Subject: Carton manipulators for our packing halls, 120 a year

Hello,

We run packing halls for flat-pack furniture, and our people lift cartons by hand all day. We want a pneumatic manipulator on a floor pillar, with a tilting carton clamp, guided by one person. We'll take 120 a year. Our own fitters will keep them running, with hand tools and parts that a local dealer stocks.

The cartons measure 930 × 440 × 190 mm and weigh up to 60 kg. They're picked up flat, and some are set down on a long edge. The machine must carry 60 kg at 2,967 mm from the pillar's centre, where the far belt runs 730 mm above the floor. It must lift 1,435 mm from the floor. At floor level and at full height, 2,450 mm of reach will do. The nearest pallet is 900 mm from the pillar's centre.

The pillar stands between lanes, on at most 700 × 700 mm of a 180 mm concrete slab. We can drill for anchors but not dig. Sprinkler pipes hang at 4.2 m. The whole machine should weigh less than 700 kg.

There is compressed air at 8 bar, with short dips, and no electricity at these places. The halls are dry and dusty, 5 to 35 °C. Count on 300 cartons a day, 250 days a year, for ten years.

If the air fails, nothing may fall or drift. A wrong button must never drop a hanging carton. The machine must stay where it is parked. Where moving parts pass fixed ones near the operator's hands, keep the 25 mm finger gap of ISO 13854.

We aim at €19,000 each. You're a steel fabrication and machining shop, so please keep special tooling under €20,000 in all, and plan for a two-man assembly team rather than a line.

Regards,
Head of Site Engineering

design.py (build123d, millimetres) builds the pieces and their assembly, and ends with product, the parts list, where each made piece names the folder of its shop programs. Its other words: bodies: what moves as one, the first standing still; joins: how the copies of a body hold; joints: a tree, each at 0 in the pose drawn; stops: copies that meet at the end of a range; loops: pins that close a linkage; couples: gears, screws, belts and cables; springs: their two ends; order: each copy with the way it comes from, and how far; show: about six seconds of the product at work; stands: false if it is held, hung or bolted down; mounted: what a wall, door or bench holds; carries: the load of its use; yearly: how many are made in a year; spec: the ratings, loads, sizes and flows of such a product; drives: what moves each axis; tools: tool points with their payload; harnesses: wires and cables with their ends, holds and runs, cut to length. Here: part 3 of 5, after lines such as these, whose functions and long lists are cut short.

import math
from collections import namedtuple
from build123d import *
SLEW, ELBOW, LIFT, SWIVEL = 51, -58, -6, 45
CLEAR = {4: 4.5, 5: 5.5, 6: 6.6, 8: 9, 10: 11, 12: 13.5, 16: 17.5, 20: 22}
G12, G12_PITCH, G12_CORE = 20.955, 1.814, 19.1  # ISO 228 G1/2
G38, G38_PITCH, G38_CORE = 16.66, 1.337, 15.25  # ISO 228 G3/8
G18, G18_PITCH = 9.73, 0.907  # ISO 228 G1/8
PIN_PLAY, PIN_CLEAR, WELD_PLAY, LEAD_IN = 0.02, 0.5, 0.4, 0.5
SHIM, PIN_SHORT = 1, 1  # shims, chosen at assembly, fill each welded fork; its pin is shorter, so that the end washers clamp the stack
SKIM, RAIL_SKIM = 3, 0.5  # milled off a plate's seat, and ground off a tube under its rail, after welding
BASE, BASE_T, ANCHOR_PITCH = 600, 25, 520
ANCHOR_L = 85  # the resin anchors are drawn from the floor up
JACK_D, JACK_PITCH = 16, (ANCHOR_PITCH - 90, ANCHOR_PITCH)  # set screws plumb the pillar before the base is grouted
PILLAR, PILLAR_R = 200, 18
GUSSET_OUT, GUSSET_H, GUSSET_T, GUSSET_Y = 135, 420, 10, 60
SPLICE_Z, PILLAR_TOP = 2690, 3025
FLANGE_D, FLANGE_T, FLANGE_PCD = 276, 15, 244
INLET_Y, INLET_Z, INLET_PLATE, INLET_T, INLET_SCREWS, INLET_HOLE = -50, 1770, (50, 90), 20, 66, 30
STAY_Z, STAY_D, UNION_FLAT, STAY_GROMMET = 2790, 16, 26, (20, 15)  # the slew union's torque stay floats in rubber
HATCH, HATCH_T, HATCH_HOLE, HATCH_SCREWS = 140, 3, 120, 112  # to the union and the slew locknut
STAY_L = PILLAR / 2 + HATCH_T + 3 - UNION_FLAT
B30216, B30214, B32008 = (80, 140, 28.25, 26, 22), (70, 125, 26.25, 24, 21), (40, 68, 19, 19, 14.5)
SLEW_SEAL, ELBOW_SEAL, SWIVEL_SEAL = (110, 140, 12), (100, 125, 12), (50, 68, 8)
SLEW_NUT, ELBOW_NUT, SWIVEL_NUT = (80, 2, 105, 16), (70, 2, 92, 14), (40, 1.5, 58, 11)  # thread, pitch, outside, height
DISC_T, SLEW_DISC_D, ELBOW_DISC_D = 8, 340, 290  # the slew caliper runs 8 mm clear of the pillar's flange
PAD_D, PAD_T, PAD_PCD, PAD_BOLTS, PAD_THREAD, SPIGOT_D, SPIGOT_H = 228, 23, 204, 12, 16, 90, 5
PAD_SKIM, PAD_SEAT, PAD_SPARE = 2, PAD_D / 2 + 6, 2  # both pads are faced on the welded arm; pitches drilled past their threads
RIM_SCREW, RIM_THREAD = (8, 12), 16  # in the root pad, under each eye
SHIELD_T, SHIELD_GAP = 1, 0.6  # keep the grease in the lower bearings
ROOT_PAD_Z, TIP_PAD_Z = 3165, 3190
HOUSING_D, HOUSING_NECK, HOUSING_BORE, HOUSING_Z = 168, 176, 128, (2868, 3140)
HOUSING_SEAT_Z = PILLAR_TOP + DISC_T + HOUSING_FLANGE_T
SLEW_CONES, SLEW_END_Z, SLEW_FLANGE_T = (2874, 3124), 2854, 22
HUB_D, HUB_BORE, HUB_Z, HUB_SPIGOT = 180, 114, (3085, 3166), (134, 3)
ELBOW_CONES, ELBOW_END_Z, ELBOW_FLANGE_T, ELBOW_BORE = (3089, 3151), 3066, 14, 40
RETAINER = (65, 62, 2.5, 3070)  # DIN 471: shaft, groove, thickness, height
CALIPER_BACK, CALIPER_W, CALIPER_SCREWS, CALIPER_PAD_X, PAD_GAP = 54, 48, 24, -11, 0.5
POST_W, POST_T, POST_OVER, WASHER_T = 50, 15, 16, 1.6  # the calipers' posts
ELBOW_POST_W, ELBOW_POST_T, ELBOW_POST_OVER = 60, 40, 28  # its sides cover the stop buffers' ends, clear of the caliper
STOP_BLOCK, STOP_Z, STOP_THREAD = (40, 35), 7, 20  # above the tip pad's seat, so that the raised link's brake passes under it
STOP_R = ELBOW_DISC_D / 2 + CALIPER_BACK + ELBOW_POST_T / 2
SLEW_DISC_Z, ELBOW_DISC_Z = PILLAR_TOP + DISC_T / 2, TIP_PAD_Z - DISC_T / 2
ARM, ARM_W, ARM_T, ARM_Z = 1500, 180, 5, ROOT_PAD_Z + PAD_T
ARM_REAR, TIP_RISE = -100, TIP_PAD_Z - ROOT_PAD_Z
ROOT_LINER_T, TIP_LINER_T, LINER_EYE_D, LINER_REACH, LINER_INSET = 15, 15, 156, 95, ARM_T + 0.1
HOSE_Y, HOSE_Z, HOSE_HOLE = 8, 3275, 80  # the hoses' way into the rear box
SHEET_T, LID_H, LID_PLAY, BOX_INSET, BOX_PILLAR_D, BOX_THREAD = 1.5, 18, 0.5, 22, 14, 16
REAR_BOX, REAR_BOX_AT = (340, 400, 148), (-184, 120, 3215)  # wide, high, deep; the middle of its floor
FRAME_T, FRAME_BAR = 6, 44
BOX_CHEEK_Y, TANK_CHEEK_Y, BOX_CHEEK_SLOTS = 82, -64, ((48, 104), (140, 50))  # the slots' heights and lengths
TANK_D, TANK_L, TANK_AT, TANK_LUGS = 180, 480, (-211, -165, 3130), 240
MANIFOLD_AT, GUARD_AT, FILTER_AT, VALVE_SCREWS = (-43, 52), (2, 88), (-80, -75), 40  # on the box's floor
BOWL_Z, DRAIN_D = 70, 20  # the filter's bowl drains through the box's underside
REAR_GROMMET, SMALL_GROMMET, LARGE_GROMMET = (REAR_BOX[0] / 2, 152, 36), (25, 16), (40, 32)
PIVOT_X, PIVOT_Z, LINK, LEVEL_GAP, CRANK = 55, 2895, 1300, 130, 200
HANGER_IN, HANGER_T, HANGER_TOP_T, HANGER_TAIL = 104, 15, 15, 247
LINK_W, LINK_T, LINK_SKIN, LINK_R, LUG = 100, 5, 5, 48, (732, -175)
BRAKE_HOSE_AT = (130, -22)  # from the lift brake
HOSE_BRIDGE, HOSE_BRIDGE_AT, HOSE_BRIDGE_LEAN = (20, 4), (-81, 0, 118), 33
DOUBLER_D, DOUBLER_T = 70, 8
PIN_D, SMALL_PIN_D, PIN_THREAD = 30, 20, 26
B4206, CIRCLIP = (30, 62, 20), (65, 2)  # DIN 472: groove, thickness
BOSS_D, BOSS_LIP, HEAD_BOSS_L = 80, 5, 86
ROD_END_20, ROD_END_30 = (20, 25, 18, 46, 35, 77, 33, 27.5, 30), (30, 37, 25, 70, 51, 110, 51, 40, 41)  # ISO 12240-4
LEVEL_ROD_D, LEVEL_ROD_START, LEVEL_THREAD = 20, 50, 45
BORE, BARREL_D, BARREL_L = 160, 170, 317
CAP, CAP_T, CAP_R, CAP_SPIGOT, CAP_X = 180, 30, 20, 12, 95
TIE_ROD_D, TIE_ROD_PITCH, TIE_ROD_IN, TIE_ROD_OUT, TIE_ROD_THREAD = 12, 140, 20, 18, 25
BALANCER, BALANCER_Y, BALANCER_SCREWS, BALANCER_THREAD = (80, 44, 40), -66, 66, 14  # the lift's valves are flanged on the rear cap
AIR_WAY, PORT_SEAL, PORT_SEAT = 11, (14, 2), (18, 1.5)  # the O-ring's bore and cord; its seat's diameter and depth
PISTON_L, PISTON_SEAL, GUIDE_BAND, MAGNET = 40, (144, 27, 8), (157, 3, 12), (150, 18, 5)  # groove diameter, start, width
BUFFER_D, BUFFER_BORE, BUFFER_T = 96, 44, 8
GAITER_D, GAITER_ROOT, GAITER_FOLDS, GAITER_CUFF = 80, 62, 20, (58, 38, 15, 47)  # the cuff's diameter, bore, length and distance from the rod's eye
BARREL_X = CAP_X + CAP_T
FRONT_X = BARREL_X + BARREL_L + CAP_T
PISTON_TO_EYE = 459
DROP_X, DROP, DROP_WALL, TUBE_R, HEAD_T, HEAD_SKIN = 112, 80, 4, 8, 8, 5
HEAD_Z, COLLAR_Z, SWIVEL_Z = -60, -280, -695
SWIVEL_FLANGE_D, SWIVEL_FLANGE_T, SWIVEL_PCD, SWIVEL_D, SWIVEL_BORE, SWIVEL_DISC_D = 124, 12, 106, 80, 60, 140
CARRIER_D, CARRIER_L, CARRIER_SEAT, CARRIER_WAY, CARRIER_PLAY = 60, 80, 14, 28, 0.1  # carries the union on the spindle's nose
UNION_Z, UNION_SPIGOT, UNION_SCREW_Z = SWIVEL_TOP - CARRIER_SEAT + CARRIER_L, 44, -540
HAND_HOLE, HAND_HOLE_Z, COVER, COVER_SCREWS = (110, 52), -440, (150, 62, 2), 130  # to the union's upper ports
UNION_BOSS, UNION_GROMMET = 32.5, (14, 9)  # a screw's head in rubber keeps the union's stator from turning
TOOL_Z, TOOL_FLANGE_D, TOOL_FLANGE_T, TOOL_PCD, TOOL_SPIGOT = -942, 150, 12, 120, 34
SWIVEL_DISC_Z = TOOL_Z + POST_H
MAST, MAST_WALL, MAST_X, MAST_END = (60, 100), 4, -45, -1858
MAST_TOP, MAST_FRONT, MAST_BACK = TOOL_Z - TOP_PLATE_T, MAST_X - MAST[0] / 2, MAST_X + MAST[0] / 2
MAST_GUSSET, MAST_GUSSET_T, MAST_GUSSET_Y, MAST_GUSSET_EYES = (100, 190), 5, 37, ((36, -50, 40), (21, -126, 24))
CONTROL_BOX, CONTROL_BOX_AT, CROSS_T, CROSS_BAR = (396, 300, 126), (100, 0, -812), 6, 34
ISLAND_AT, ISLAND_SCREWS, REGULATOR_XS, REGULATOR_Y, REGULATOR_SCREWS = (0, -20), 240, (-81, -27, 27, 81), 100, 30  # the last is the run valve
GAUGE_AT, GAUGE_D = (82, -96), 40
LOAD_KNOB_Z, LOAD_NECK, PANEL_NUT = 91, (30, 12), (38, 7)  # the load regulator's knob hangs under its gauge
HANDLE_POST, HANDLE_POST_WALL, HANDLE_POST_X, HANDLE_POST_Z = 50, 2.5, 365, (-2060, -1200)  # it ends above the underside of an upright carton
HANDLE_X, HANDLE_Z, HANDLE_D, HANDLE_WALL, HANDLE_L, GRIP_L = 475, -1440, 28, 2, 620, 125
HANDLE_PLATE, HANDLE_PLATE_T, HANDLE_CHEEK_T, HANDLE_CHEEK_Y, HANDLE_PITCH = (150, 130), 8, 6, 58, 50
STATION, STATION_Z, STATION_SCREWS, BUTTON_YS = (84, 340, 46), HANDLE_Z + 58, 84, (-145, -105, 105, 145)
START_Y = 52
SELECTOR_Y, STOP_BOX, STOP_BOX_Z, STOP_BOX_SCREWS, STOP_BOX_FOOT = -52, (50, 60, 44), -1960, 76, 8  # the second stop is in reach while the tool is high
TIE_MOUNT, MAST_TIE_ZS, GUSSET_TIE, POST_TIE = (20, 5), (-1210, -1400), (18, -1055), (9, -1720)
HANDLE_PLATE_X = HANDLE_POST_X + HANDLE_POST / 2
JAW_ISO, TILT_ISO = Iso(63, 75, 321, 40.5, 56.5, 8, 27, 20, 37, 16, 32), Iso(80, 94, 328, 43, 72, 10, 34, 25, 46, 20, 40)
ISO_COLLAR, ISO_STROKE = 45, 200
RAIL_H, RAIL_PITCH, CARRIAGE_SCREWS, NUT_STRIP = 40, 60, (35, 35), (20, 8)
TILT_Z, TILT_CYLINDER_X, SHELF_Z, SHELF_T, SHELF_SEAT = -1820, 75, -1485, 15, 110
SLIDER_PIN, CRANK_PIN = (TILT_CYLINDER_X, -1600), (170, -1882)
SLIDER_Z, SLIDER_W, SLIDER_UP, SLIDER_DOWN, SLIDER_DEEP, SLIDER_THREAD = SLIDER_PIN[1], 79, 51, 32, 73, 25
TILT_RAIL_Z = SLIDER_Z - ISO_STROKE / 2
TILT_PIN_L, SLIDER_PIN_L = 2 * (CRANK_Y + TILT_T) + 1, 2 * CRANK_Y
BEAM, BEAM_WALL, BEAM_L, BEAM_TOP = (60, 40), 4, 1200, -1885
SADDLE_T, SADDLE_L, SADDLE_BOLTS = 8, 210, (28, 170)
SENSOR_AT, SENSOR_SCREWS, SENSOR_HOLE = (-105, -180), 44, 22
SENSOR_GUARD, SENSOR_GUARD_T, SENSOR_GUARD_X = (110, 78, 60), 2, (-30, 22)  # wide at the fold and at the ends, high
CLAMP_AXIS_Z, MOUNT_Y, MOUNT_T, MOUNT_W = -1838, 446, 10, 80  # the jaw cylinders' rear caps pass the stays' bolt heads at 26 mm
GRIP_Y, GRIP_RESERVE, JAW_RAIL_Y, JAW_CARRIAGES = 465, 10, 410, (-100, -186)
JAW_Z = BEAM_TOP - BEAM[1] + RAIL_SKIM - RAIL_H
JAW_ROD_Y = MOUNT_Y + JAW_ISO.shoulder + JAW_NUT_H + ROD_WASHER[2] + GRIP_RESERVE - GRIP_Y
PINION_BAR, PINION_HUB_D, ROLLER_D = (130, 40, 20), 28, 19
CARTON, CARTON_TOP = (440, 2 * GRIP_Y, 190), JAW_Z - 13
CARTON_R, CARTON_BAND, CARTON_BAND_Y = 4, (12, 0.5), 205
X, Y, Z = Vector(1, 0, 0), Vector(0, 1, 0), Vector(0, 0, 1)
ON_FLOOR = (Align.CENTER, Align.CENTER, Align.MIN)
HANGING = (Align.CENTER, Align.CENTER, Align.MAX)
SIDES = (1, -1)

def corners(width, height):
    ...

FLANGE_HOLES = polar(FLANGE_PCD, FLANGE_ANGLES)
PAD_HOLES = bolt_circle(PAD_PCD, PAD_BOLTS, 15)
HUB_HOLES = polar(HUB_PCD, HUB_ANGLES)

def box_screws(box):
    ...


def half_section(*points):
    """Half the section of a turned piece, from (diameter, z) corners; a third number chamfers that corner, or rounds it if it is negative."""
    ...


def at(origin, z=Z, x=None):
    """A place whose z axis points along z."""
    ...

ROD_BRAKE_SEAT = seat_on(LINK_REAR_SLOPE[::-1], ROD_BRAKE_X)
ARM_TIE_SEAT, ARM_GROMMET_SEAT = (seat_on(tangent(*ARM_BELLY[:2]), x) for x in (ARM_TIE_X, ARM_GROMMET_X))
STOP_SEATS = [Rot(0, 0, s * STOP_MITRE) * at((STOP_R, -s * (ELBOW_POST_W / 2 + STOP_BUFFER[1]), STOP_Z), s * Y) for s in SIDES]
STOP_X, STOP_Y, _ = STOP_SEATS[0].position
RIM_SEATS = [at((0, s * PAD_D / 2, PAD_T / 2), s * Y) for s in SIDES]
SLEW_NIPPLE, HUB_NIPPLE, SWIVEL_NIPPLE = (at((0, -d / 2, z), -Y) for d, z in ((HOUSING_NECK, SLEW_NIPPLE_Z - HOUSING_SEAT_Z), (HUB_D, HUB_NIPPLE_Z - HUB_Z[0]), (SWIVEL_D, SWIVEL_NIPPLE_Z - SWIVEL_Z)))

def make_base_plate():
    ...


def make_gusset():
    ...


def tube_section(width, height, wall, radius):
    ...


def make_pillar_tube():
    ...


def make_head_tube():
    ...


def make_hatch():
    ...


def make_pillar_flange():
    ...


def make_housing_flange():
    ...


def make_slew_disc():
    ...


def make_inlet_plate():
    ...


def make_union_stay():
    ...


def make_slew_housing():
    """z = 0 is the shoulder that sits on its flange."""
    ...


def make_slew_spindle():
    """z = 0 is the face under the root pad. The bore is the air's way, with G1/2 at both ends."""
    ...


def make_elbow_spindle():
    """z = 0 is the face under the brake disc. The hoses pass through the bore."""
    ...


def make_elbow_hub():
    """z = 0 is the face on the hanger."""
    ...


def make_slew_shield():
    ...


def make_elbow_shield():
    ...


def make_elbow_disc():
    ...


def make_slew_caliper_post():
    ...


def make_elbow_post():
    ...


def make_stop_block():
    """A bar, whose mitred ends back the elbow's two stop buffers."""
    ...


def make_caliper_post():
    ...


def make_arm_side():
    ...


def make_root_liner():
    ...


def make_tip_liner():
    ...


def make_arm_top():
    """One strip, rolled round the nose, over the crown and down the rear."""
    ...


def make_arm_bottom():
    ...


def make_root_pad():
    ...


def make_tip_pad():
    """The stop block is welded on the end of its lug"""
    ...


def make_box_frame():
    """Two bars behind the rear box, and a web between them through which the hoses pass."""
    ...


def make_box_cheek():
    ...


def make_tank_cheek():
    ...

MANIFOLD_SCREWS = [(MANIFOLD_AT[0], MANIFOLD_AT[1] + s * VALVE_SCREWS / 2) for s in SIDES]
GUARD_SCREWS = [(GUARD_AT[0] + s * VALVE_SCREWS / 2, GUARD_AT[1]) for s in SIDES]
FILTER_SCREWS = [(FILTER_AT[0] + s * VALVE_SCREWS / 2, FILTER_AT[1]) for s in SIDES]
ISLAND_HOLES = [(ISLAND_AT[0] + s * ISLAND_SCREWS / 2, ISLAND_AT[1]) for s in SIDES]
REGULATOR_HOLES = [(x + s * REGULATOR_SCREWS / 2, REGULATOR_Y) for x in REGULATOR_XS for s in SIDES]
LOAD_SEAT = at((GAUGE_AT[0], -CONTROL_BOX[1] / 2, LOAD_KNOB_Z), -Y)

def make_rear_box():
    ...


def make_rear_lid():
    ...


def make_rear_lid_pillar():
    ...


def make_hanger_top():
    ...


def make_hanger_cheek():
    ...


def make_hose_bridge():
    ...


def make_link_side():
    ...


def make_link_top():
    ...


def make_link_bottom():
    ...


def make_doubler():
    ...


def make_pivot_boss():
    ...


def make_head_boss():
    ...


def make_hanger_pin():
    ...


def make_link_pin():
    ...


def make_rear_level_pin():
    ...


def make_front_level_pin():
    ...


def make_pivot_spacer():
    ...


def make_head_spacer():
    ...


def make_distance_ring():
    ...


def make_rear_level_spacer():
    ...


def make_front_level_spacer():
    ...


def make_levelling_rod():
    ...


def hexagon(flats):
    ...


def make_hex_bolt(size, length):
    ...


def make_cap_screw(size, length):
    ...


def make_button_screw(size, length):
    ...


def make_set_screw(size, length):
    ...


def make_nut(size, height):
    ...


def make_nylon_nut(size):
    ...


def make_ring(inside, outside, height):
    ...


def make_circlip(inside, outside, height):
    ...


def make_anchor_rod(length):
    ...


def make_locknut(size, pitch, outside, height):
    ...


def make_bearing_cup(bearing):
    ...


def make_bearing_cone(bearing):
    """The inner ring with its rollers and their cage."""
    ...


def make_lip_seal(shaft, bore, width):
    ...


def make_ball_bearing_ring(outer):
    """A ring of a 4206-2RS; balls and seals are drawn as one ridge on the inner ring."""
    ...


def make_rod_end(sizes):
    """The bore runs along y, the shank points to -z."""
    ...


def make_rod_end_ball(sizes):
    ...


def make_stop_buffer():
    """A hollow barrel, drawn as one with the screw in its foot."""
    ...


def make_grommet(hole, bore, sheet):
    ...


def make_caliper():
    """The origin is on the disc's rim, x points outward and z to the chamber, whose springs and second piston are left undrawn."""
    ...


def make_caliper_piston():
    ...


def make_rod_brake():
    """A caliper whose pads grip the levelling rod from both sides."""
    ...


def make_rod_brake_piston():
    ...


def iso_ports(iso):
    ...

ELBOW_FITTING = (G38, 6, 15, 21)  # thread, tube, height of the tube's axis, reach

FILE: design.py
def make_elbow_fitting(thread, tube, height, reach):
    """The thread points to -z, the tube goes in from +x."""
    with BuildPart() as fitting:
        extrude(hexagon(round(thread) + 3), 6)
        Cylinder(thread / 2, 8, align=HANGING)
        Cylinder(tube / 2 + 4, height + tube / 2 + 5, align=ON_FLOOR)
        with Locations(at((0, 0, height), X)):
            Cylinder(tube / 2 + 3, reach, align=ON_FLOOR)
            Cylinder(tube / 3, reach, align=ON_FLOOR, mode=Mode.SUBTRACT)
        with Locations((0, 0, -8)):
            Cylinder(tube / 3 + 0.5, height + 9 + tube / 3, align=ON_FLOOR, mode=Mode.SUBTRACT)
    return fitting.part


CHECK_PITCH = 12


def make_jaw_check_valve():
    """A flow-control elbow under a check valve, with the pilot's port above the tube's."""
    _, _, height, reach = ELBOW_FITTING
    with BuildPart() as valve:
        add(make_elbow_fitting(*ELBOW_FITTING))
        revolve(half_section((0, height + 6.5), (20, height + 6.5, 1), (20, height + 24, 2), (0, height + 24)), Axis.Z)
        with Locations(at((0, 0, height + CHECK_PITCH), X)):
            Cylinder(4.5, reach, align=ON_FLOOR)
    return valve.part


def make_straight_fitting():
    with BuildPart() as fitting:
        revolve(half_section((0, -8), (G12, -8), (G12, 0), (20, 0), (20, 24, 1), (0, 24)), Axis.Z)
        extrude(hexagon(24), 12)
        Hole(4)
    return fitting.part


BALL_D, BALL_Z, COUPLING_L = 22, 28, 70


def make_inlet_valve():
    """An angle ball valve: the thread points to -z, the hose's quick coupling to -y."""
    with BuildPart() as valve:
        revolve(half_section((0, -10), (G12, -10), (G12, 0), (24, 0), (24, 10), (32, 12), (32, 46, 3), (0, 46)), Axis.Z)
        extrude(hexagon(27), 9)
        with Locations(at((0, 0, BALL_Z), -Y)):
            Cylinder(12, COUPLING_L, align=ON_FLOOR)
            Cylinder(4, COUPLING_L, align=ON_FLOOR, mode=Mode.SUBTRACT)
        with Locations((0, 0, BALL_Z)):
            Sphere(BALL_D / 2 + 0.05, mode=Mode.SUBTRACT)
        Hole(6)
    return valve.part


def make_inlet_handle():
    """Handle, stem and the ball with its angled passage."""
    with BuildPart() as handle:
        with Locations((0, 0, BALL_Z)):
            Sphere(BALL_D / 2)
            Cylinder(5.95, BALL_D, align=ON_FLOOR)
        with Locations((0, 0, BALL_Z + 5)):
            Cylinder(5, BALL_D, align=HANGING, mode=Mode.SUBTRACT)
        with Locations(at((0, 0, BALL_Z), -Y)):
            Cylinder(4, BALL_D, align=ON_FLOOR, mode=Mode.SUBTRACT)
        with BuildSketch(Plane.XY.offset(46.1)):
            SlotOverall(56, 14, rotation=90)
        extrude(amount=14)
    return handle.part


def make_slew_union_rotor():
    with BuildPart() as rotor:
        revolve(half_section((0, 12), (G12, 12), (G12, 0), (24, 0), (24, -30), (30, -30), (30, -40), (24, -40), (24, -50), (0, -50)), Axis.Z)
        extrude(hexagon(30), -12)
        Hole(6)
    return rotor.part


def make_slew_union_stator():
    with BuildPart() as stator:
        revolve(half_section((24.1, -14), (54, -14, 2), (54, -80, 2), (20, -80), (20, -100, 1), (8, -100), (8, -50.05), (24.1, -50.05), (24.1, -40.05),
                             (30.1, -40.05), (30.1, -29.95), (24.1, -29.95)), Axis.Z)
        with Locations(at((-UNION_FLAT, 0, STAY_Z - SLEW_END_Z), -X)):
            Box(40, 22, 10, align=ON_FLOOR, mode=Mode.SUBTRACT)
            Hole(8 / 2, 17)
    return stator.part


SWIVEL_UNION_H, PORT_H, PORT_PITCH, SIGNAL_PITCH = 108, 4, 12, 10
COLLET = {4: 9, 6: 11, 8: 14, 12: 19}  # a push-in port's diameter, by its tube
LIFT_TUBES, TOOL_TUBES, BRAKE_TUBES = (4, 12), (4, 4, 8), (4, 4, 4)  # run and supply; run, brake and supply; slew, elbow and lift brake
BALANCE_TUBES = (4, 4)  # balance pilot and standing signal
ROTOR_ROWS = (-8, 5)  # the rotor has the supply in one row and the four signals in the other


def collets(tubes, pitch):
    """A row of push-in ports along y, with their mouths on z = 0."""
    return [Pos(0, pitch * (k - (len(tubes) - 1) / 2), -PORT_H) * Solid.make_cylinder(COLLET[d] / 2, PORT_H) for k, d in enumerate(tubes)]


def make_swivel_union_rotor():
    """z = 0 is the collar that sits on the carrier."""
    spigot = UNION_SPIGOT - CARRIER_PLAY
    with BuildPart() as rotor:
        revolve(half_section((0, -CARRIER_SEAT), (spigot, -CARRIER_SEAT, LEAD_IN), (spigot, 0), (54, 0), (54, 6), (32, 6), (32, 24), (38, 24), (38, 32), (32, 32), (32, 90), (0, 90)), Axis.Z)
        for x, row in zip(ROTOR_ROWS, ([8], [4] * 4)):
            with Locations(at((x, 0, -CARRIER_SEAT - PORT_H), -Z)):
                add(collets(row, SIGNAL_PITCH))
    return rotor.part


def make_swivel_union_stator():
    top = SWIVEL_UNION_H - PORT_H
    with BuildPart() as stator:
        revolve(half_section((32.1, 8), (62, 8, 1), (62, top, 1), (0, top), (0, 90.05), (32.1, 90.05), (32.1, 32.05), (38.1, 32.05), (38.1, 23.95), (32.1, 23.95)), Axis.Z)
        with Locations((0, 0, SWIVEL_UNION_H)):
            add(collets(TOOL_TUBES + BALANCE_TUBES, PORT_PITCH))
        with Locations(at((0, UNION_BOSS, UNION_SCREW_Z - UNION_Z), Y)):
            Cylinder(9, 14, align=HANGING)
            Hole(6 / 2, 12)
    return stator.part


def make_reservoir():
    """Upright, with dished ends, two tapped lugs toward +y, a G1/2 port on top and a drain cock below."""
    radius, straight = TANK_D / 2, TANK_L / 2 - 45
    with BuildPart() as tank:
        with Locations(*[at((0, radius + 5, s * TANK_LUGS / 2), Y) for s in SIDES]):
            Cylinder(14, 18, align=HANGING)
        with BuildSketch(Plane.XZ):
            for wall, mode in ((0, Mode.ADD), (2.5, Mode.SUBTRACT)):
                Rectangle(TANK_D - 2 * wall, 2 * straight, mode=mode)
                with GridLocations(0, 2 * straight, 1, 2):
                    Ellipse(radius - wall, 45 - wall, mode=mode)
            split(bisect_by=Plane.YZ)
        revolve(axis=Axis.Z)
        with Locations(*[(0, 0, s * straight) for s in SIDES]):
            Torus(radius, 2)  # the girth welds
        with Locations((0, 0, TANK_L / 2 + 8)):
            Cylinder(17, 14, align=HANGING)
            Hole(G12 / 2, 14)
        revolve(half_section((0, 2 - TANK_L / 2), (22, 2 - TANK_L / 2), (22, -TANK_L / 2 - 22), (10, -TANK_L / 2 - 24), (10, -TANK_L / 2 - 50), (0, -TANK_L / 2 - 50)), Axis.Z)
        with Locations(*[at((0, radius + 5, s * TANK_LUGS / 2), Y) for s in SIDES]):
            Hole(10 / 2, 16)
    return tank.part


TANK_PORTS, TANK_PORT_WAY = [(x, 32, 20) for x in (-17, 4)], Vector(0, 3, -1).normalized()


def make_tank_head():
    """Check valve, outlet and safety valve in one block."""
    with BuildPart() as head:
        Cylinder(G12 / 2, 12, align=HANGING)
        extrude(hexagon(27), 10)
        with BuildSketch(Plane.XY.offset(10)):
            RectangleRounded(56, 40, 5)
        extrude(amount=36)
        revolve(half_section((0, 46), (18, 46), (18, 66, 2), (8, 66), (8, 74), (0, 74)), Axis.Z)
        with Locations(*[at(port, TANK_PORT_WAY) for port in TANK_PORTS]):
            Cylinder(10, 16, align=HANGING)
    return head.part


FILTER_IN, FILTER_OUT = (46, 0, 80), (-41, 26, 42)
GUARD_L, GUARD_IN = 60, (42, 0, 28)
MANIFOLD, MANIFOLD_PITCH = (30, 130, 102), 15
MANIFOLD_OUT = (MANIFOLD[0] / 2 + PORT_H, 0, 90)


def make_filter_regulator():
    """Its bracket lies on z = 0, the bowl hangs to -y."""
    with BuildPart() as unit:
        with BuildSketch():
            RectangleRounded(60, 50, 5)
        extrude(amount=104)
        with Locations(at((0, 0, BOWL_Z), -Y)):
            add(Solid.revolve(half_section((0, -70), (36, -70, 3), (36, -42), (46, -25), (50, 25), (50, 96, 10), (12, 96), (12, 110), (0, 110)), 360, Axis.Z))
        with Locations((0, 0, 104)):
            Cylinder(20, 22, align=ON_FLOOR)  # gauge
        with Locations(at(FILTER_IN, X)):
            Cylinder(10, 16, align=HANGING)
        with Locations(at(FILTER_OUT, Y)):
            Box(24, 22, 38, align=HANGING)
        with Locations(at((0, 0, 0), -Z)), GridLocations(VALVE_SCREWS, 0, 2, 1):
            Hole(6 / 2, 12)
    return unit.part


def make_air_manifold():
    with BuildPart() as block:
        Box(*MANIFOLD, align=ON_FLOOR)
        with Locations(at(MANIFOLD_OUT, X, -Z)):
            add(collets(LIFT_TUBES + TOOL_TUBES + BRAKE_TUBES, MANIFOLD_PITCH))
        with Locations(at((0, 0, 0), -Z)), GridLocations(0, VALVE_SCREWS, 1, 2):
            Hole(6 / 2, 12)
    return block.part


def make_supply_guard():
    """Flanged to the manifold's inlet, which lies toward -x."""
    with BuildPart() as valve:
        with BuildSketch():
            RectangleRounded(GUARD_L, 50, 3)
        extrude(amount=56)
        revolve(half_section((0, 56), (30, 56), (30, 64, 2), (12, 64), (12, 70), (0, 70)), Axis.Z)  # sets the threshold
        with Locations(at(GUARD_IN, X)):
            Cylinder(10, 16, align=HANGING)
        with Locations(at((0, 0, 0), -Z)), GridLocations(VALVE_SCREWS, 0, 2, 1):
            Hole(6 / 2, 12)
    return valve.part


BALANCER_PORTS, LIFT_AIR_X = BALANCER[2] + PORT_H, -MANIFOLD_PITCH / 2
SIDE_VALVE_W, SIDE_VALVE_SCREWS = 40, 30  # the relay and the set-down valve are flanged to the blocking valve's sides
SIDE_VALVE_X = (BALANCER[0] + SIDE_VALVE_W) / 2
SIDE_VALVE_HOLES = [at((s * BALANCER[0] / 2, k * SIDE_VALVE_SCREWS / 2, BALANCER[2] / 2), s * X) for s in SIDES for k in SIDES]
SET_DOWN_PORT, STROKE_SWITCH_PORT, JAW_SWITCH_PORT = (0, BALANCER[1] / 2 + PORT_H, BALANCER[2] / 2), (10, -22, 0), (0, 0, 16)


def make_blocking_valve():
    """z = 0 lies on the rear cap. The air's way through the relay and over the seat is drawn as one open passage"""
    with BuildPart() as valve:
        Box(*BALANCER, align=ON_FLOOR)
        with Locations(at((0, 0, BALANCER_PORTS), Z, -Y)):
            add(collets(LIFT_TUBES + BALANCE_TUBES, MANIFOLD_PITCH))
        with Locations((0, 0, BALANCER[2] / 2)):
            Cylinder(13, 12, mode=Mode.SUBTRACT)
        with Locations((LIFT_AIR_X, 0, BALANCER_PORTS)):
            Hole(4, BALANCER[2] / 2)
        with Locations(at((0, 0, 0), -Z)):
            Hole(AIR_WAY / 2, BALANCER[2] / 2)
        with GridLocations(BALANCER_SCREWS, 0, 2, 1):
            Hole(CLEAR[6] / 2)
        with Locations(*SIDE_VALVE_HOLES):
            Hole(5 / 2, 14)
    return valve.part

def side_valve():
    with BuildPart() as body:
        Box(SIDE_VALVE_W, *BALANCER[1:], align=ON_FLOOR)
        with Locations(at((0, 0, BALANCER[2] / 2), X)), GridLocations(SIDE_VALVE_SCREWS, 0, 2, 1):
            Hole(CLEAR[5] / 2)
    return body.part


def make_relay_valve():
    top = BALANCER[2]
    with BuildPart() as valve:
        add(side_valve())
        revolve(half_section((0, top), (38, top), (38, top + 4), (26, top + 10), (0, top + 10)), Axis.Z)  # pilot diaphragm
        with Locations(at((0, BALANCER[1] / 2, top / 2), Y)):
            Cylinder(9, 10, align=ON_FLOOR)  # exhaust restrictor
    return valve.part


def make_set_down_valve():
    top = BALANCER[2]
    with BuildPart() as valve:
        add(side_valve())
        revolve(half_section((0, top), (32, top), (32, top + 4), (12, top + 8), (12, top + 14, 1), (0, top + 14)), Axis.Z)  # diaphragm and setting screw
        with Locations(at(SET_DOWN_PORT, Y, Z)):
            add(collets([4, 4], SIGNAL_PITCH))
    return valve.part


def make_stroke_end_switch():
    """The origin is on the tie rod that its clip grips; its hollow face lies on the barrel."""
    x, y, _ = STROKE_SWITCH_PORT
    with BuildPart() as switch:
        with BuildSketch():
            with Locations((x, y + PORT_H)):
                RectangleRounded(44, 26, 3, align=(Align.CENTER, Align.MIN))
            SlotCenterPoint((0, TIE_ROD_D), (0, 0), TIE_ROD_D, mode=Mode.SUBTRACT)
            with Locations((TIE_ROD_PITCH / 2, TIE_ROD_PITCH / 2)):
                Circle(BARREL_D / 2, mode=Mode.SUBTRACT)
        extrude(amount=16, both=True)
        with Locations(at(STROKE_SWITCH_PORT, -Y, Z)):
            add(collets([4, 4], SIGNAL_PITCH))
        with Locations(at((x - 22, 0, 0), -X)):
            Cylinder(3.5, 4, align=ON_FLOOR)  # the clip's screw
    return switch.part


def make_jaw_end_switch():
    """z = 0 lies on the cylinder, and the tongue is clamped in its sensor slot."""
    with BuildPart() as switch:
        Box(14, 36, JAW_SWITCH_PORT[2] - PORT_H, align=ON_FLOOR)
        Box(6, 36, 3, align=HANGING)
        with Locations(JAW_SWITCH_PORT):
            add(collets([4, 4], SIGNAL_PITCH))
    return switch.part


def make_silencer():
    with BuildPart() as silencer:
        revolve(half_section((0, -9), (G38, -9), (G38, 0), (25, 0, 1), (25, 42, 3), (10, 42), (10, 51, 1), (0, 51)), Axis.Z)  # the needle's screw stands out
    return silencer.part


ISLAND, REGULATOR = (330, 70, 80), (48, 48, 76)


def make_valve_island():
    with BuildPart() as island:
        Box(*ISLAND, align=ON_FLOOR)
        with Locations((0, 0, ISLAND[2])), GridLocations(38, 0, 8, 1):  # grip, tilt, brakes, balance selector, load memory, release timer, two-hand block, logic
            Box(32, 62, 28, align=ON_FLOOR)
        with Locations(at((0, 0, 0), -Z)), GridLocations(ISLAND_SCREWS, 0, 2, 1):
            Hole(6 / 2, 12)
    return island.part


def make_regulator():
    with BuildPart() as regulator:
        with BuildSketch():
            RectangleRounded(*REGULATOR[:2], 5)
        extrude(amount=REGULATOR[2])
        revolve(half_section((0, 76), (40, 76), (28, 88), (32, 88), (32, 112, 3), (0, 112)), Axis.Z)
        with Locations((0, 33, REGULATOR[2])):
            Cylinder(13, 22, align=HANGING)  # gauge
        with Locations(at((0, 0, 0), -Z)), GridLocations(REGULATOR_SCREWS, 0, 2, 1):
            Hole(6 / 2, 12)
    return regulator.part


GAUGE_Z, LOAD_BODY = -CONTROL_BOX[1] / 2 - GAUGE_AT[1], 40
LOAD_PORT, GAUGE_PORT = (-LOAD_BODY / 2 - PORT_H, 0, GAUGE_Z), at((0, LOAD_BODY / 2, GAUGE_Z), Y)


def make_load_regulator():
    """z = 0 is the outside of the box's underside, and the gauge goes on toward +y."""
    neck, neck_l = LOAD_NECK
    with BuildPart() as regulator:
        revolve(half_section((0, GAUGE_Z), (36, GAUGE_Z), (36, -SHEET_T), (neck, -SHEET_T), (neck, neck_l), (24, neck_l), (24, neck_l + 2), (28, neck_l + 2), (28, 40, 3), (0, 40)), Axis.Z)
        with Locations((0, 0, GAUGE_Z)):
            Box(LOAD_BODY, LOAD_BODY, LOAD_BODY)
        with Locations(at(LOAD_PORT, -X)):
            add(collets([4, 4], PORT_PITCH))
        with Locations(GAUGE_PORT):
            Hole(G18 / 2, 10)
    return regulator.part


def make_load_gauge():
    """0 to 10 bar; its back lies on z = 0."""
    dial = 21
    with BuildPart() as gauge:
        revolve(half_section((0, -8), (G18, -8), (G18, 0), (GAUGE_D, 0), (GAUGE_D, dial + 2, 0.5), (GAUGE_D - 4, dial + 2), (GAUGE_D - 4, dial), (0, dial)), Axis.Z)
        with BuildSketch(Plane.XY.offset(dial)):
            with PolarLocations(GAUGE_D / 2 - 5, 21, -45, 270, endpoint=True):
                Rectangle(4, 0.6)
        extrude(amount=-0.3, mode=Mode.SUBTRACT)
        with BuildSketch(Plane.XY.offset(dial)):
            Circle(4)
            Polygon((-1, 0), (1, 0), (0, GAUGE_D / 2 - 8), align=None)
        extrude(amount=1)
    return gauge.part


def make_run_valve():
    with BuildPart() as valve:
        with BuildSketch():
            RectangleRounded(*REGULATOR[:2], 3)
        extrude(amount=REGULATOR[2])
        revolve(half_section((0, 76), (46, 76), (46, 84), (20, 92), (20, 104, 2), (0, 104)), Axis.Z)  # the delay's chamber and setting screw
        with Locations(at((0, 0, 0), -Z)), GridLocations(REGULATOR_SCREWS, 0, 2, 1):
            Hole(6 / 2, 12)
    return valve.part


STATION_PORT, STATION_STOP_PORT = ((STATION[0] / 2, s * 125, -STATION[2] / 2 - 14) for s in (-1, 1))
STOP_BOX_PORT = (17, -STOP_BOX[1] / 2 - PORT_H, 24)


def make_button_station():
    """Its back lies on x = 0, and the controls face the operator."""
    with BuildPart() as case:
        Box(*STATION, align=(Align.MIN, Align.CENTER, Align.CENTER))
        fillet(case.edges(), 5)
        with Locations(*[at((STATION[0], y, 0), X) for y in (START_Y, *BUTTON_YS)]):
            add(make_ring(30, 34, 11))  # shrouds
        with Locations(*[at((STATION[0], y, 0), X) for y in (0, SELECTOR_Y, START_Y, *BUTTON_YS)]):
            Cylinder(11, 14, align=HANGING, mode=Mode.SUBTRACT)
        for place, length in ((STATION_PORT, 80), (STATION_STOP_PORT, 24)):
            with Locations(place):
                Box(length, 16, 18, align=ON_FLOOR)
        with Locations(at((0, 0, 0), -X)), GridLocations(STATION_SCREWS, 0, 2, 1):
            Hole(6 / 2, 15)
    return case.part


def make_button(head, height):
    with BuildPart() as button:
        revolve(half_section((0, -14), (22, -14), (22, height - 8), (head, height - 8), (head, height, 2), (0, height)), Axis.Z)
    return button.part


def make_brake_selector():
    with BuildPart() as knob:
        add(make_button(28, 9))
        with BuildSketch(Plane.XY.offset(9)):
            SlotOverall(24, 8, rotation=90)
        extrude(amount=12)
    return knob.part


def make_stop_box():
    """Its foot lies on z = 0, and the button faces +x."""
    with BuildPart() as case:
        Box(*STOP_BOX, align=ON_FLOOR)
        fillet(case.edges().filter_by(Axis.X), 4)
        with BuildSketch():
            RectangleRounded(20, STOP_BOX_SCREWS + 14, 4)
        extrude(amount=STOP_BOX_FOOT)
        with GridLocations(0, STOP_BOX_SCREWS, 1, 2):
            Hole(CLEAR[4] / 2)
        with Locations(at(STOP_BOX_PORT, -Y)):
            add(collets([4, 4], SIGNAL_PITCH))
        with Locations(at((STOP_BOX[0] / 2, 0, STOP_BOX[2] / 2), X)):
            Hole(11, 14)
    return case.part


SENSOR_PORT = (0, 18, 45)


def make_carton_sensor():
    with BuildPart() as valve:
        with BuildSketch():
            RectangleRounded(44, SENSOR_SCREWS + 14, 6)
        extrude(amount=6)
        Box(44, 30, 66, align=ON_FLOOR)
        Cylinder(10, 50, align=HANGING)
        with Locations(at(SENSOR_PORT, Y)):
            Box(24, 12, 5, align=HANGING)
        with Locations(at((0, 0, -50), -Z)):
            Hole(5.05, 60)
        with GridLocations(0, SENSOR_SCREWS, 1, 2):
            Hole(CLEAR[6] / 2, 7)
    return valve.part


def make_sensor_plunger():
    tip = CARTON_TOP - BEAM_TOP - SADDLE_T - SENSOR_GUARD_T
    with BuildPart() as plunger:
        revolve(half_section((0, tip), (20, tip, 3), (20, tip + 10), (10, tip + 12), (10, 0), (0, 0)), Axis.Z)
    return plunger.part


def make_carton():
    with BuildPart() as carton:
        Box(*CARTON, align=HANGING)
        fillet(carton.edges(), CARTON_R)
        with Locations((0, 0, -6)):
            Box(*(size - 12 for size in CARTON), align=HANGING, mode=Mode.SUBTRACT)
    return carton.part


def make_carton_band():
    width, thickness = CARTON_BAND
    with BuildPart() as strap:
        extrude(tube_section(CARTON[0] + 2 * thickness, CARTON[2] + 2 * thickness, thickness, CARTON_R + thickness), width / 2, both=True)
    return strap.part


# Places

def upright(side, inner, thickness, x=0, z=0):
    """A plate drawn in x and z, to one side of the middle plane."""
    return at((x, side * inner + thickness * (side > 0), z), -Y)


def both_sides(place, y, way=1):
    """Two places on a pivot's axis, facing outward."""
    return [place * at((0, s * y, 0), way * s * Y) for s in SIDES]


def across(place, length):
    return place * at((0, -length / 2, 0), Y)


def pattern(place, spots, z, way=1):
    return [place * at((x, y, z), way * Z) for x, y in spots]


def back_to_back(place, bearing, cones):
    return [place * at((0, 0, cones[0] + bearing[2]), -Z), place * Pos(0, 0, cones[1] - bearing[2])]


def cylinder_line(lift):
    """Length and slope of the lift cylinder, from pin to pin."""
    line = Vector(LUG).rotate(Axis.Z, lift) + Vector(0, CRANK)
    return line.length, math.degrees(math.atan2(line.Y, line.X))


def spot(place, *point):
    return [round(v, 3) for v in (place * Pos(*point)).position]


def way(place, direction):
    return [round(v, 6) for v in (place * Pos(Vector(direction))).position - place.position]


CYLINDER_L, CYLINDER_SLOPE = cylinder_line(LIFT)
FLOOR = Location()
INLET = at((-PILLAR / 2, INLET_Y, INLET_Z), -X, -Y)
HATCH_FACE = at((-PILLAR / 2, 0, STAY_Z), -X)
ROOT = Rot(0, 0, SLEW)
TIP = ROOT * Pos(ARM, 0, 0)
REAR = ROOT * at(REAR_BOX_AT, -X, -Y)
TANK = ROOT * Pos(TANK_AT)
TANK_HEAD = TANK * Pos(0, 0, TANK_L / 2 + 8)
SLEW_OUTLET = ROOT * Pos(0, 0, ROOT_PAD_Z + SPIGOT_H)
ARM_TIE, ARM_GROMMET = (ROOT * Pos(0, 0, ARM_Z) * seat for seat in (ARM_TIE_SEAT, ARM_GROMMET_SEAT))
HUB = TIP * Rot(0, 0, ELBOW)
PIVOT = HUB * Pos(PIVOT_X, 0, PIVOT_Z)
TOP_PIVOT, LOW_PIVOT = PIVOT * Pos(0, 0, LEVEL_GAP), PIVOT * Pos(0, 0, -CRANK)
BOOM, LEVEL = PIVOT * Rot(0, -LIFT, 0), TOP_PIVOT * Rot(0, -LIFT, 0)
BRIDGE = PIVOT * Pos(HOSE_BRIDGE_AT) * Rot(0, HOSE_BRIDGE_LEAN, 0)
LUG_PIVOT = BOOM * Pos(LUG[0], 0, LUG[1])
EYE = LOW_PIVOT * Rot(0, -CYLINDER_SLOPE, 0)
CYLINDER = EYE * at((0, 0, 0), X)
PISTON = CYLINDER * Pos(0, 0, CYLINDER_L - PISTON_TO_EYE)
LIFT_VALVES, GAITER = CYLINDER * at((0, BALANCER_Y, CAP_X), -Z), CYLINDER * Pos(0, 0, FRONT_X)
GAITER_L = CYLINDER_L - FRONT_X - GAITER_CUFF[3]
SET_DOWN = LIFT_VALVES * Pos(-SIDE_VALVE_X, 0, 0)
STROKE_SWITCH = CYLINDER * Pos(-TIE_ROD_PITCH / 2, -TIE_ROD_PITCH / 2, BARREL_X + CAP_SPIGOT + BUFFER_T + MAGNET[1])
ROD_EYE = EYE * at((CYLINDER_L, 0, 0), X, Z)
HEAD = BOOM * Pos(LINK, 0, 0) * Rot(0, LIFT, 0)
HEAD_PIVOT = HEAD * Pos(0, 0, LEVEL_GAP)
LEVEL_ENDS = [LEVEL * at((0, 0, 0), -X, Z), LEVEL * at((LINK, 0, 0), X, Z)]
BOSSES = [(BOOM, LINK_W), (EYE, LINK_W), (HEAD, HEAD_BOSS_L)]
BEARING_PLACES = [p for place, wide in BOSSES for p in both_sides(place, wide / 2 - BOSS_LIP - B4206[2])]
LIP_PLACES = [p for place, wide in BOSSES for p in both_sides(place, wide / 2 - BOSS_LIP)]
HANGER_OUT, LINK_OUT = HANGER_IN / 2 + HANGER_T, LINK_W / 2 + DOUBLER_T
PIN_ENDS = [*both_sides(PIVOT, HANGER_OUT), *both_sides(LOW_PIVOT, HANGER_OUT), *both_sides(HEAD, LINK_OUT), *both_sides(LUG_PIVOT, LINK_OUT)]
SHIMS = [p for place, fork in ((PIVOT, HANGER_IN), (LOW_PIVOT, HANGER_IN), (HEAD, LINK_W - 2 * LINK_T), (LUG_PIVOT, LINK_W - 2 * LINK_T)) for p in both_sides(place, fork / 2 - SHIM)]
SMALL_SHIMS = [*both_sides(TOP_PIVOT, HANGER_IN / 2 - SHIM), *both_sides(HEAD_PIVOT, DROP / 2 - HEAD_T - SHIM)]
DROP_AXIS = HEAD * Pos(DROP_X, 0, 0)
TOOL = DROP_AXIS * Rot(0, 0, SWIVEL)
UNION, DROP_COVER = TOOL * Pos(0, 0, UNION_Z), DROP_AXIS * at((-DROP / 2, 0, HAND_HOLE_Z), -X, Z)
CONTROL = TOOL * at(CONTROL_BOX_AT, X)
LOAD_KNOB = CONTROL * LOAD_SEAT
CALIPERS = [ROOT * Pos(SLEW_DISC_D / 2, 0, SLEW_DISC_Z), HUB * at((-ELBOW_DISC_D / 2, 0, ELBOW_DISC_Z), -Z, -X), TOOL * at((0, SWIVEL_DISC_D / 2, SWIVEL_DISC_Z), Z, Y)]
CALIPER_BOLTS = [place * at((CALIPER_BACK + thick, s * CALIPER_SCREWS / 2, 0), X, Z) for place, thick in zip(CALIPERS, (POST_T, ELBOW_POST_T, POST_T)) for s in SIDES]
ROD_BRAKE = BOOM * ROD_BRAKE_SEAT
MAST_FACE = TOOL * at((MAST_FRONT, 0, 0), -X, -Y)
HANDLE = TOOL * at((HANDLE_PLATE_X, 0, HANDLE_Z), X)
HANDLE_BOLTS = pattern(HANDLE, [(0, s * HANDLE_PITCH / 2) for s in SIDES], -HANDLE_POST, -1)
BUTTONS = TOOL * Pos(HANDLE_PLATE_X + HANDLE_PLATE_T, 0, STATION_Z)
PANEL, POST_STOP = BUTTONS * at((STATION[0], 0, 0), X), TOOL * at((HANDLE_POST_X, HANDLE_POST / 2, STOP_BOX_Z), Y)
TILT, POST_PIVOT = TOOL * Pos(MAST_X, 0, TILT_Z), TOOL * Pos(HANDLE_POST_X, 0, TILT_Z)
SLIDER_PIVOT, CRANK_PIVOT = (TOOL * Pos(x, 0, z) for x, z in (SLIDER_PIN, CRANK_PIN))
SMALL_PIN_ENDS = [*both_sides(TOP_PIVOT, HANGER_OUT), *both_sides(HEAD_PIVOT, DROP / 2), *both_sides(SLIDER_PIVOT, SLIDER_PIN_L / 2), *both_sides(CRANK_PIVOT, TILT_PIN_L / 2)]
HALVES = [TOOL, TOOL * Rot(0, 0, 180)]
JAWS = [half * Pos(0, GRIP_Y, JAW_Z) for half in HALVES]
AIR_CYLINDERS = [*[half * at((0, MOUNT_Y, CLAMP_AXIS_Z), Y, -X) for half in HALVES], TOOL * at((TILT_CYLINDER_X, 0, SHELF_Z), -Z, -X)]
JAW_RODS = [jaw * at((0, JAW_ROD_Y, CLAMP_AXIS_Z - JAW_Z), Y) for jaw in JAWS]
JAW_SWITCH = AIR_CYLINDERS[0] * at((JAW_ISO.side / 2 - 1.5, 0, -(JAW_ISO.body + ISO_STROKE) / 2), X)
ISOS = [JAW_ISO, JAW_ISO, TILT_ISO]
ELBOW_OUTLETS = [(0.2 * X - Z, X), (-0.2 * X - Z, -X), (0.2 * X - Z, -Z)]  # where each port's elbow is swivelled to
ELBOWS = [place * at(port, Y, outlet) for place, iso, outlets in zip(AIR_CYLINDERS, ISOS, ELBOW_OUTLETS) for port, outlet in zip(iso_ports(iso), outlets)]
TIE_MOUNTS = [*[TOOL * at((MAST_X, s * MAST[1] / 2, z), s * Y, -Z) for s in SIDES for z in MAST_TIE_ZS],
              *[place * at((s * 16, iso.side / 2 - 1.5, -iso.body / 2), Y, Z) for place, iso, s in zip(AIR_CYLINDERS, ISOS, (1, -1, 1))],
              TOOL * at((GUSSET_TIE[0], MAST_GUSSET_Y + MAST_GUSSET_T, GUSSET_TIE[1]), Y, -Z), TOOL * at((HANDLE_POST_X + POST_TIE[0], HANDLE_POST / 2, POST_TIE[1]), Y, -Z)]
RAILS = [*[half * at((0, JAW_RAIL_Y, JAW_Z + RAIL_H), -Z, Y) for half in HALVES], TOOL * at((MAST_BACK - RAIL_SKIM, 0, TILT_RAIL_Z), X, Z)]
CARRIAGES = [*[jaw * at((0, y, RAIL_H), -Z, Y) for jaw in JAWS for y in JAW_CARRIAGES], TOOL * at((MAST_BACK - RAIL_SKIM, 0, SLIDER_Z), X, Z)]
SENSOR = TOOL * Pos(*SENSOR_AT, BEAM_TOP + SADDLE_T + SENSOR_GUARD_T)
PINION = TOOL * at((0, 0, BEAM_TOP - BEAM[1] - PINION_BAR[2]), -Z)
NIPPLES = [Pos(0, 0, HOUSING_SEAT_Z) * SLEW_NIPPLE, HUB * Pos(0, 0, HUB_Z[0]) * HUB_NIPPLE, DROP_AXIS * Pos(0, 0, SWIVEL_Z) * SWIVEL_NIPPLE]


def copies(piece, places):
    return [place * piece for place in places]


if __name__ == "__main__":
    assembly = Compound(children=[
        FLOOR * make_base_plate(),  # Base plate-1
        Pos(0, 0, BASE_T) * make_pillar_tube(),  # Pillar tube-1
        *copies(make_gusset(), [Rot(0, 0, 90 * k) * upright(s, GUSSET_Y, GUSSET_T, PILLAR / 2, BASE_T) for k in range(4) for s in SIDES]),  # Gusset
        *copies(make_pillar_flange(), [Pos(0, 0, z) for z in (SPLICE_Z - FLANGE_T, SPLICE_Z, PILLAR_TOP - FLANGE_T)]),  # Pillar flange
        Pos(0, 0, SPLICE_Z + FLANGE_T) * make_head_tube(),  # Head tube-1
        *copies(make_anchor_rod(ANCHOR_L), pattern(FLOOR, corners(ANCHOR_PITCH, ANCHOR_PITCH), ANCHOR_L)),  # Anchor rod
        *copies(make_ring(21, 37, 3), pattern(FLOOR, corners(ANCHOR_PITCH, ANCHOR_PITCH), BASE_T)),  # Anchor washer
        *copies(make_nut(20, 18), pattern(FLOOR, corners(ANCHOR_PITCH, ANCHOR_PITCH), BASE_T + 3)),  # Anchor nut
        *copies(make_set_screw(JACK_D, BASE_T), pattern(FLOOR, corners(*JACK_PITCH), BASE_T)),  # Jack screw
        *copies(make_hex_bolt(12, 50), pattern(FLOOR, FLANGE_HOLES, SPLICE_Z + FLANGE_T)),  # Splice bolt
        *copies(make_hex_bolt(12, 60), pattern(FLOOR, FLANGE_HOLES, HOUSING_SEAT_Z)),  # Housing bolt
        *copies(make_nylon_nut(12), [p for z in (SPLICE_Z, PILLAR_TOP) for p in pattern(FLOOR, FLANGE_HOLES, z - FLANGE_T, -1)]),  # Flange nut
        INLET * make_inlet_plate(),  # Inlet plate-1
        *copies(make_cap_screw(6, 30), pattern(INLET, [(0, s * INLET_SCREWS / 2) for s in SIDES], INLET_T)),  # Inlet screw
        INLET * Pos(0, 0, INLET_T) * make_inlet_valve(),  # Inlet valve-1
        INLET * Pos(0, 0, INLET_T) * make_inlet_handle(),  # Inlet valve handle-1
        *copies(make_straight_fitting(), [INLET * at((0, 0, 0), -Z), SLEW_OUTLET]),  # Straight fitting

        Pos(0, 0, PILLAR_TOP) * make_slew_disc(),  # Slew disc-1
        Pos(0, 0, PILLAR_TOP + DISC_T) * make_housing_flange(),  # Housing flange-1
        Pos(0, 0, HOUSING_SEAT_Z) * make_slew_housing(),  # Slew housing-1
        *copies(make_bearing_cup(B30216), back_to_back(FLOOR, B30216, SLEW_CONES)),  # Slew bearing cup
        *copies(make_bearing_cone(B30216), back_to_back(FLOOR, B30216, SLEW_CONES)),  # Slew bearing cone
        Pos(0, 0, HOUSING_Z[1] - SLEW_SEAL[2]) * make_lip_seal(*SLEW_SEAL),  # Slew seal-1
        ROOT * Pos(0, 0, ROOT_PAD_Z) * make_slew_spindle(),  # Slew spindle-1
        ROOT * Pos(0, 0, SLEW_CONES[0] - SHIELD_T) * make_slew_shield(),  # Slew shield-1
        ROOT * Pos(0, 0, SLEW_CONES[0] - SHIELD_T - SLEW_NUT[3]) * make_locknut(*SLEW_NUT),  # Slew locknut-1
        ROOT * Pos(0, 0, SLEW_END_Z) * make_slew_union_rotor(),  # Slew union rotor-1
        Pos(0, 0, SLEW_END_Z) * make_slew_union_stator(),  # Slew union stator-1
        at((-UNION_FLAT, 0, STAY_Z), -X) * make_union_stay(),  # Union stay-1
        at((-UNION_FLAT - STAY_L, 0, STAY_Z), -X) * make_hex_bolt(8, 90),  # Stay bolt-1
        HATCH_FACE * make_hatch(),  # Hatch-1
        HATCH_FACE * Pos(0, 0, HATCH_T) * make_grommet(*STAY_GROMMET, HATCH_T),  # Stay grommet-1
        *copies(make_button_screw(6, 12), pattern(HATCH_FACE, corners(HATCH_SCREWS, HATCH_SCREWS), HATCH_T)),  # Hatch screw
        *copies(make_hex_bolt(10, 35), pattern(ROOT, PAD_HOLES, ROOT_PAD_Z - SLEW_FLANGE_T, -1) + pattern(TIP, PAD_HOLES, TIP_PAD_Z - DISC_T - ELBOW_FLANGE_T, -1)),  # Pad bolt
        *copies(make_caliper(), CALIPERS),  # Brake caliper
        *copies(make_caliper_piston(), CALIPERS),  # Brake piston
        *copies(make_ring(8.4, 16, WASHER_T), CALIPER_BOLTS + HANDLE_BOLTS),  # Washer
        *copies(make_hex_bolt(8, 30), [place * Pos(0, 0, WASHER_T) for place in CALIPER_BOLTS[:2] + CALIPER_BOLTS[4:]]),  # Caliper bolt
        *copies(make_hex_bolt(8, 55), [place * Pos(0, 0, WASHER_T) for place in CALIPER_BOLTS[2:4]]),  # Elbow caliper bolt

        ROOT * Pos(0, 0, ROOT_PAD_Z) * make_root_pad(),  # Root pad-1
        TIP * Pos(0, 0, TIP_PAD_Z) * make_tip_pad(),  # Tip pad-1
        TIP * at((STOP_X, 0, TIP_PAD_Z + STOP_Z), Y) * make_stop_block(),  # Stop block-1
        *copies(make_hex_bolt(*RIM_SCREW), [ROOT * Pos(0, 0, ROOT_PAD_Z) * seat for seat in RIM_SEATS]),  # Rim screw
        *copies(make_arm_side(), [ROOT * upright(s, ARM_W / 2 - ARM_T, ARM_T, 0, ARM_Z) for s in SIDES]),  # Arm side
        *copies(make_root_liner(), [ROOT * upright(s, ARM_W / 2 - ARM_T - ROOT_LINER_T, ROOT_LINER_T, 0, ARM_Z) for s in SIDES]),  # Root liner
        *copies(make_tip_liner(), [ROOT * upright(s, ARM_W / 2 - ARM_T - TIP_LINER_T, TIP_LINER_T, 0, ARM_Z) for s in SIDES]),  # Tip liner
        ROOT * Pos(0, 0, ARM_Z) * make_arm_top(),  # Arm top-1
        ROOT * Pos(0, 0, ARM_Z) * make_arm_bottom(),  # Arm bottom-1
        ROOT * at((SLEW_DISC_D / 2 + CALIPER_BACK, 0, ROOT_PAD_Z - PAD_SKIM), X, -Y) * make_slew_caliper_post(),  # Slew caliper post-1
        ROOT * at((0, BOX_CHEEK_Y, ARM_Z), -Y) * make_box_cheek(),  # Box cheek-1
        ROOT * at((0, TANK_CHEEK_Y, ARM_Z), -Y) * make_tank_cheek(),  # Tank cheek-1
        REAR * Pos(0, 0, -FRAME_T) * make_box_frame(),  # Box frame-1
        TANK * make_reservoir(),  # Reservoir-1
        *copies(make_hex_bolt(10, 20), [ROOT * at((TANK_AT[0], TANK_CHEEK_Y, TANK_AT[2] + s * TANK_LUGS / 2), Y) for s in SIDES]),  # Reservoir bolt
        TANK_HEAD * make_tank_head(),  # Reservoir valve block-1
        REAR * make_rear_box(),  # Rear box-1
        REAR * at((0, 0, REAR_BOX[2] + 2 * SHEET_T), -Z) * make_rear_lid(),  # Rear lid-1
        *copies(make_rear_lid_pillar(), pattern(REAR, box_screws(REAR_BOX), SHEET_T)),  # Rear lid pillar
        REAR * Pos(*FILTER_AT, SHEET_T) * make_filter_regulator(),  # Filter regulator-1
        REAR * Pos(*MANIFOLD_AT, SHEET_T) * make_air_manifold(),  # Air manifold-1
        REAR * Pos(*GUARD_AT, SHEET_T) * make_supply_guard(),  # Supply guard-1
        *copies(make_grommet(*SMALL_GROMMET, ARM_T), [ARM_GROMMET * at((0, 0, 0), -Z), ROD_BRAKE * Pos(BRAKE_HOSE_AT)]),  # Small grommet
        ROOT * at((ARM_REAR, HOSE_Y, HOSE_Z), -X) * make_grommet(HOSE_HOLE, HOSE_HOLE - 6, ARM_T),  # Arm grommet-1
        *copies(make_button_screw(6, 20), pattern(REAR, box_screws(REAR_BOX), -FRAME_T, -1) + pattern(CONTROL, box_screws(CONTROL_BOX), -CROSS_T, -1)),  # Box screw
        *copies(make_button_screw(6, 12), [p for place, box in ((REAR, REAR_BOX), (CONTROL, CONTROL_BOX)) for p in pattern(place, box_screws(box), box[2] + 2 * SHEET_T)]),  # Lid screw
        *copies(make_button_screw(6, 12), pattern(REAR, MANIFOLD_SCREWS + GUARD_SCREWS + FILTER_SCREWS, 0, -1) + pattern(CONTROL, ISLAND_HOLES + REGULATOR_HOLES, 0, -1)),  # Valve screw

        TIP * Pos(0, 0, TIP_PAD_Z - DISC_T) * make_elbow_disc(),  # Elbow disc-1
        *copies(make_stop_buffer(), [TIP * Pos(0, 0, TIP_PAD_Z) * seat for seat in STOP_SEATS]),  # Stop buffer
        TIP * Pos(0, 0, TIP_PAD_Z - DISC_T) * make_elbow_spindle(),  # Elbow spindle-1
        *copies(make_bearing_cup(B30214), back_to_back(HUB, B30214, ELBOW_CONES)),  # Elbow bearing cup
        *copies(make_bearing_cone(B30214), back_to_back(HUB, B30214, ELBOW_CONES)),  # Elbow bearing cone
        HUB * Pos(0, 0, HUB_Z[1] - ELBOW_SEAL[2]) * make_lip_seal(*ELBOW_SEAL),  # Elbow seal-1
        TIP * Pos(0, 0, ELBOW_CONES[0] - SHIELD_T) * make_elbow_shield(),  # Elbow shield-1
        TIP * Pos(0, 0, ELBOW_CONES[0] - SHIELD_T - ELBOW_NUT[3]) * make_locknut(*ELBOW_NUT),  # Elbow locknut-1
        TIP * Pos(0, 0, RETAINER[3]) * make_circlip(RETAINER[1], 75, RETAINER[2]),  # Elbow circlip-1

        HUB * Pos(0, 0, HUB_Z[0]) * make_elbow_hub(),  # Elbow hub-1
        HUB * Pos(0, 0, HUB_Z[0] - HANGER_TOP_T) * make_hanger_top(),  # Hanger top-1
        *copies(make_cap_screw(10, 30), pattern(HUB, HUB_HOLES, HUB_Z[0] - HANGER_TOP_T, -1)),  # Hub screw
        *copies(make_hanger_cheek(), [PIVOT * upright(s, HANGER_IN / 2, HANGER_T) for s in SIDES]),  # Hanger cheek
        BRIDGE * at((0, 0, 0), -X) * make_hose_bridge(),  # Hose bridge-1
        HUB * Pos(-STOP_R, 0, HUB_Z[0] + SKIM) * make_elbow_post(),  # Elbow post-1
        TOOL * at((0, SWIVEL_DISC_D / 2 + CALIPER_BACK, TOOL_Z), Y, -X) * make_caliper_post(),  # Caliper post-1

        *copies(make_link_side(), [BOOM * upright(s, LINK_W / 2 - LINK_T, LINK_T) for s in SIDES]),  # Link side
        BOOM * make_link_top(),  # Link top-1
        BOOM * Pos(0, 0, -LINK_R) * make_link_bottom(),  # Link bottom-1
        *copies(make_doubler(), both_sides(HEAD, LINK_W / 2) + both_sides(LUG_PIVOT, LINK_W / 2)),  # Doubler
        *copies(make_pivot_boss(), [across(BOOM, LINK_W), across(EYE, LINK_W)]),  # Pivot boss
        across(HEAD, HEAD_BOSS_L) * make_head_boss(),  # Head boss-1
        *copies(make_ball_bearing_ring(True), BEARING_PLACES),  # Pivot bearing outer ring
        *copies(make_ball_bearing_ring(False), BEARING_PLACES),  # Pivot bearing inner ring
        *copies(make_circlip(54, *CIRCLIP), LIP_PLACES),  # Pivot circlip
        *copies(make_distance_ring(), LIP_PLACES),  # Distance ring
        *copies(make_pivot_spacer(), [across(place, LINK_W - 2 * (BOSS_LIP + B4206[2])) for place in (PIVOT, LOW_PIVOT)]),  # Pivot spacer
        across(HEAD, HEAD_BOSS_L - 2 * (BOSS_LIP + B4206[2])) * make_head_spacer(),  # Head spacer-1
        *copies(make_hanger_pin(), [across(place, 2 * HANGER_OUT - PIN_SHORT) for place in (PIVOT, LOW_PIVOT)]),  # Hanger pin
        *copies(make_link_pin(), [across(place, 2 * LINK_OUT - PIN_SHORT) for place in (HEAD, LUG_PIVOT)]),  # Link pin
        *copies(make_ring(PIN_D + 0.1, 42, SHIM), SHIMS),  # Shim
        *copies(make_ring(SMALL_PIN_D + 0.1, 28, SHIM), SMALL_SHIMS),  # Small shim
        *copies(make_ring(13, 37, 3), PIN_ENDS),  # Pin washer
        *copies(make_hex_bolt(12, 25), [end * Pos(0, 0, 3) for end in PIN_ENDS]),  # Pin bolt
        LEVEL * at((LEVEL_ROD_START, 0, 0), X) * make_levelling_rod(),  # Levelling rod-1
        *copies(make_rod_end(ROD_END_20), LEVEL_ENDS),  # Levelling rod end
        *copies(make_rod_end_ball(ROD_END_20), LEVEL_ENDS),  # Levelling rod end ball
        *copies(make_nut(20, 10), [end * at((0, 0, -ROD_END_20[5]), -Z) for end in LEVEL_ENDS]),  # Levelling nut
        across(TOP_PIVOT, 2 * HANGER_OUT - PIN_SHORT) * make_rear_level_pin(),  # Rear level pin-1
        across(HEAD_PIVOT, DROP - PIN_SHORT) * make_front_level_pin(),  # Front level pin-1
        *copies(make_rear_level_spacer(), both_sides(TOP_PIVOT, ROD_END_20[1] / 2)),  # Rear level spacer
        *copies(make_front_level_spacer(), both_sides(HEAD_PIVOT, ROD_END_20[1] / 2)),  # Front level spacer
        *copies(make_ring(10.5, 30, 2.5), SMALL_PIN_ENDS),  # Small pin washer
        *copies(make_button_screw(10, 20), [end * Pos(0, 0, 2.5) for end in SMALL_PIN_ENDS]),  # Small pin screw
        ROD_BRAKE * make_rod_brake(),  # Lift brake-1
        ROD_BRAKE * make_rod_brake_piston(),  # Lift brake piston-1
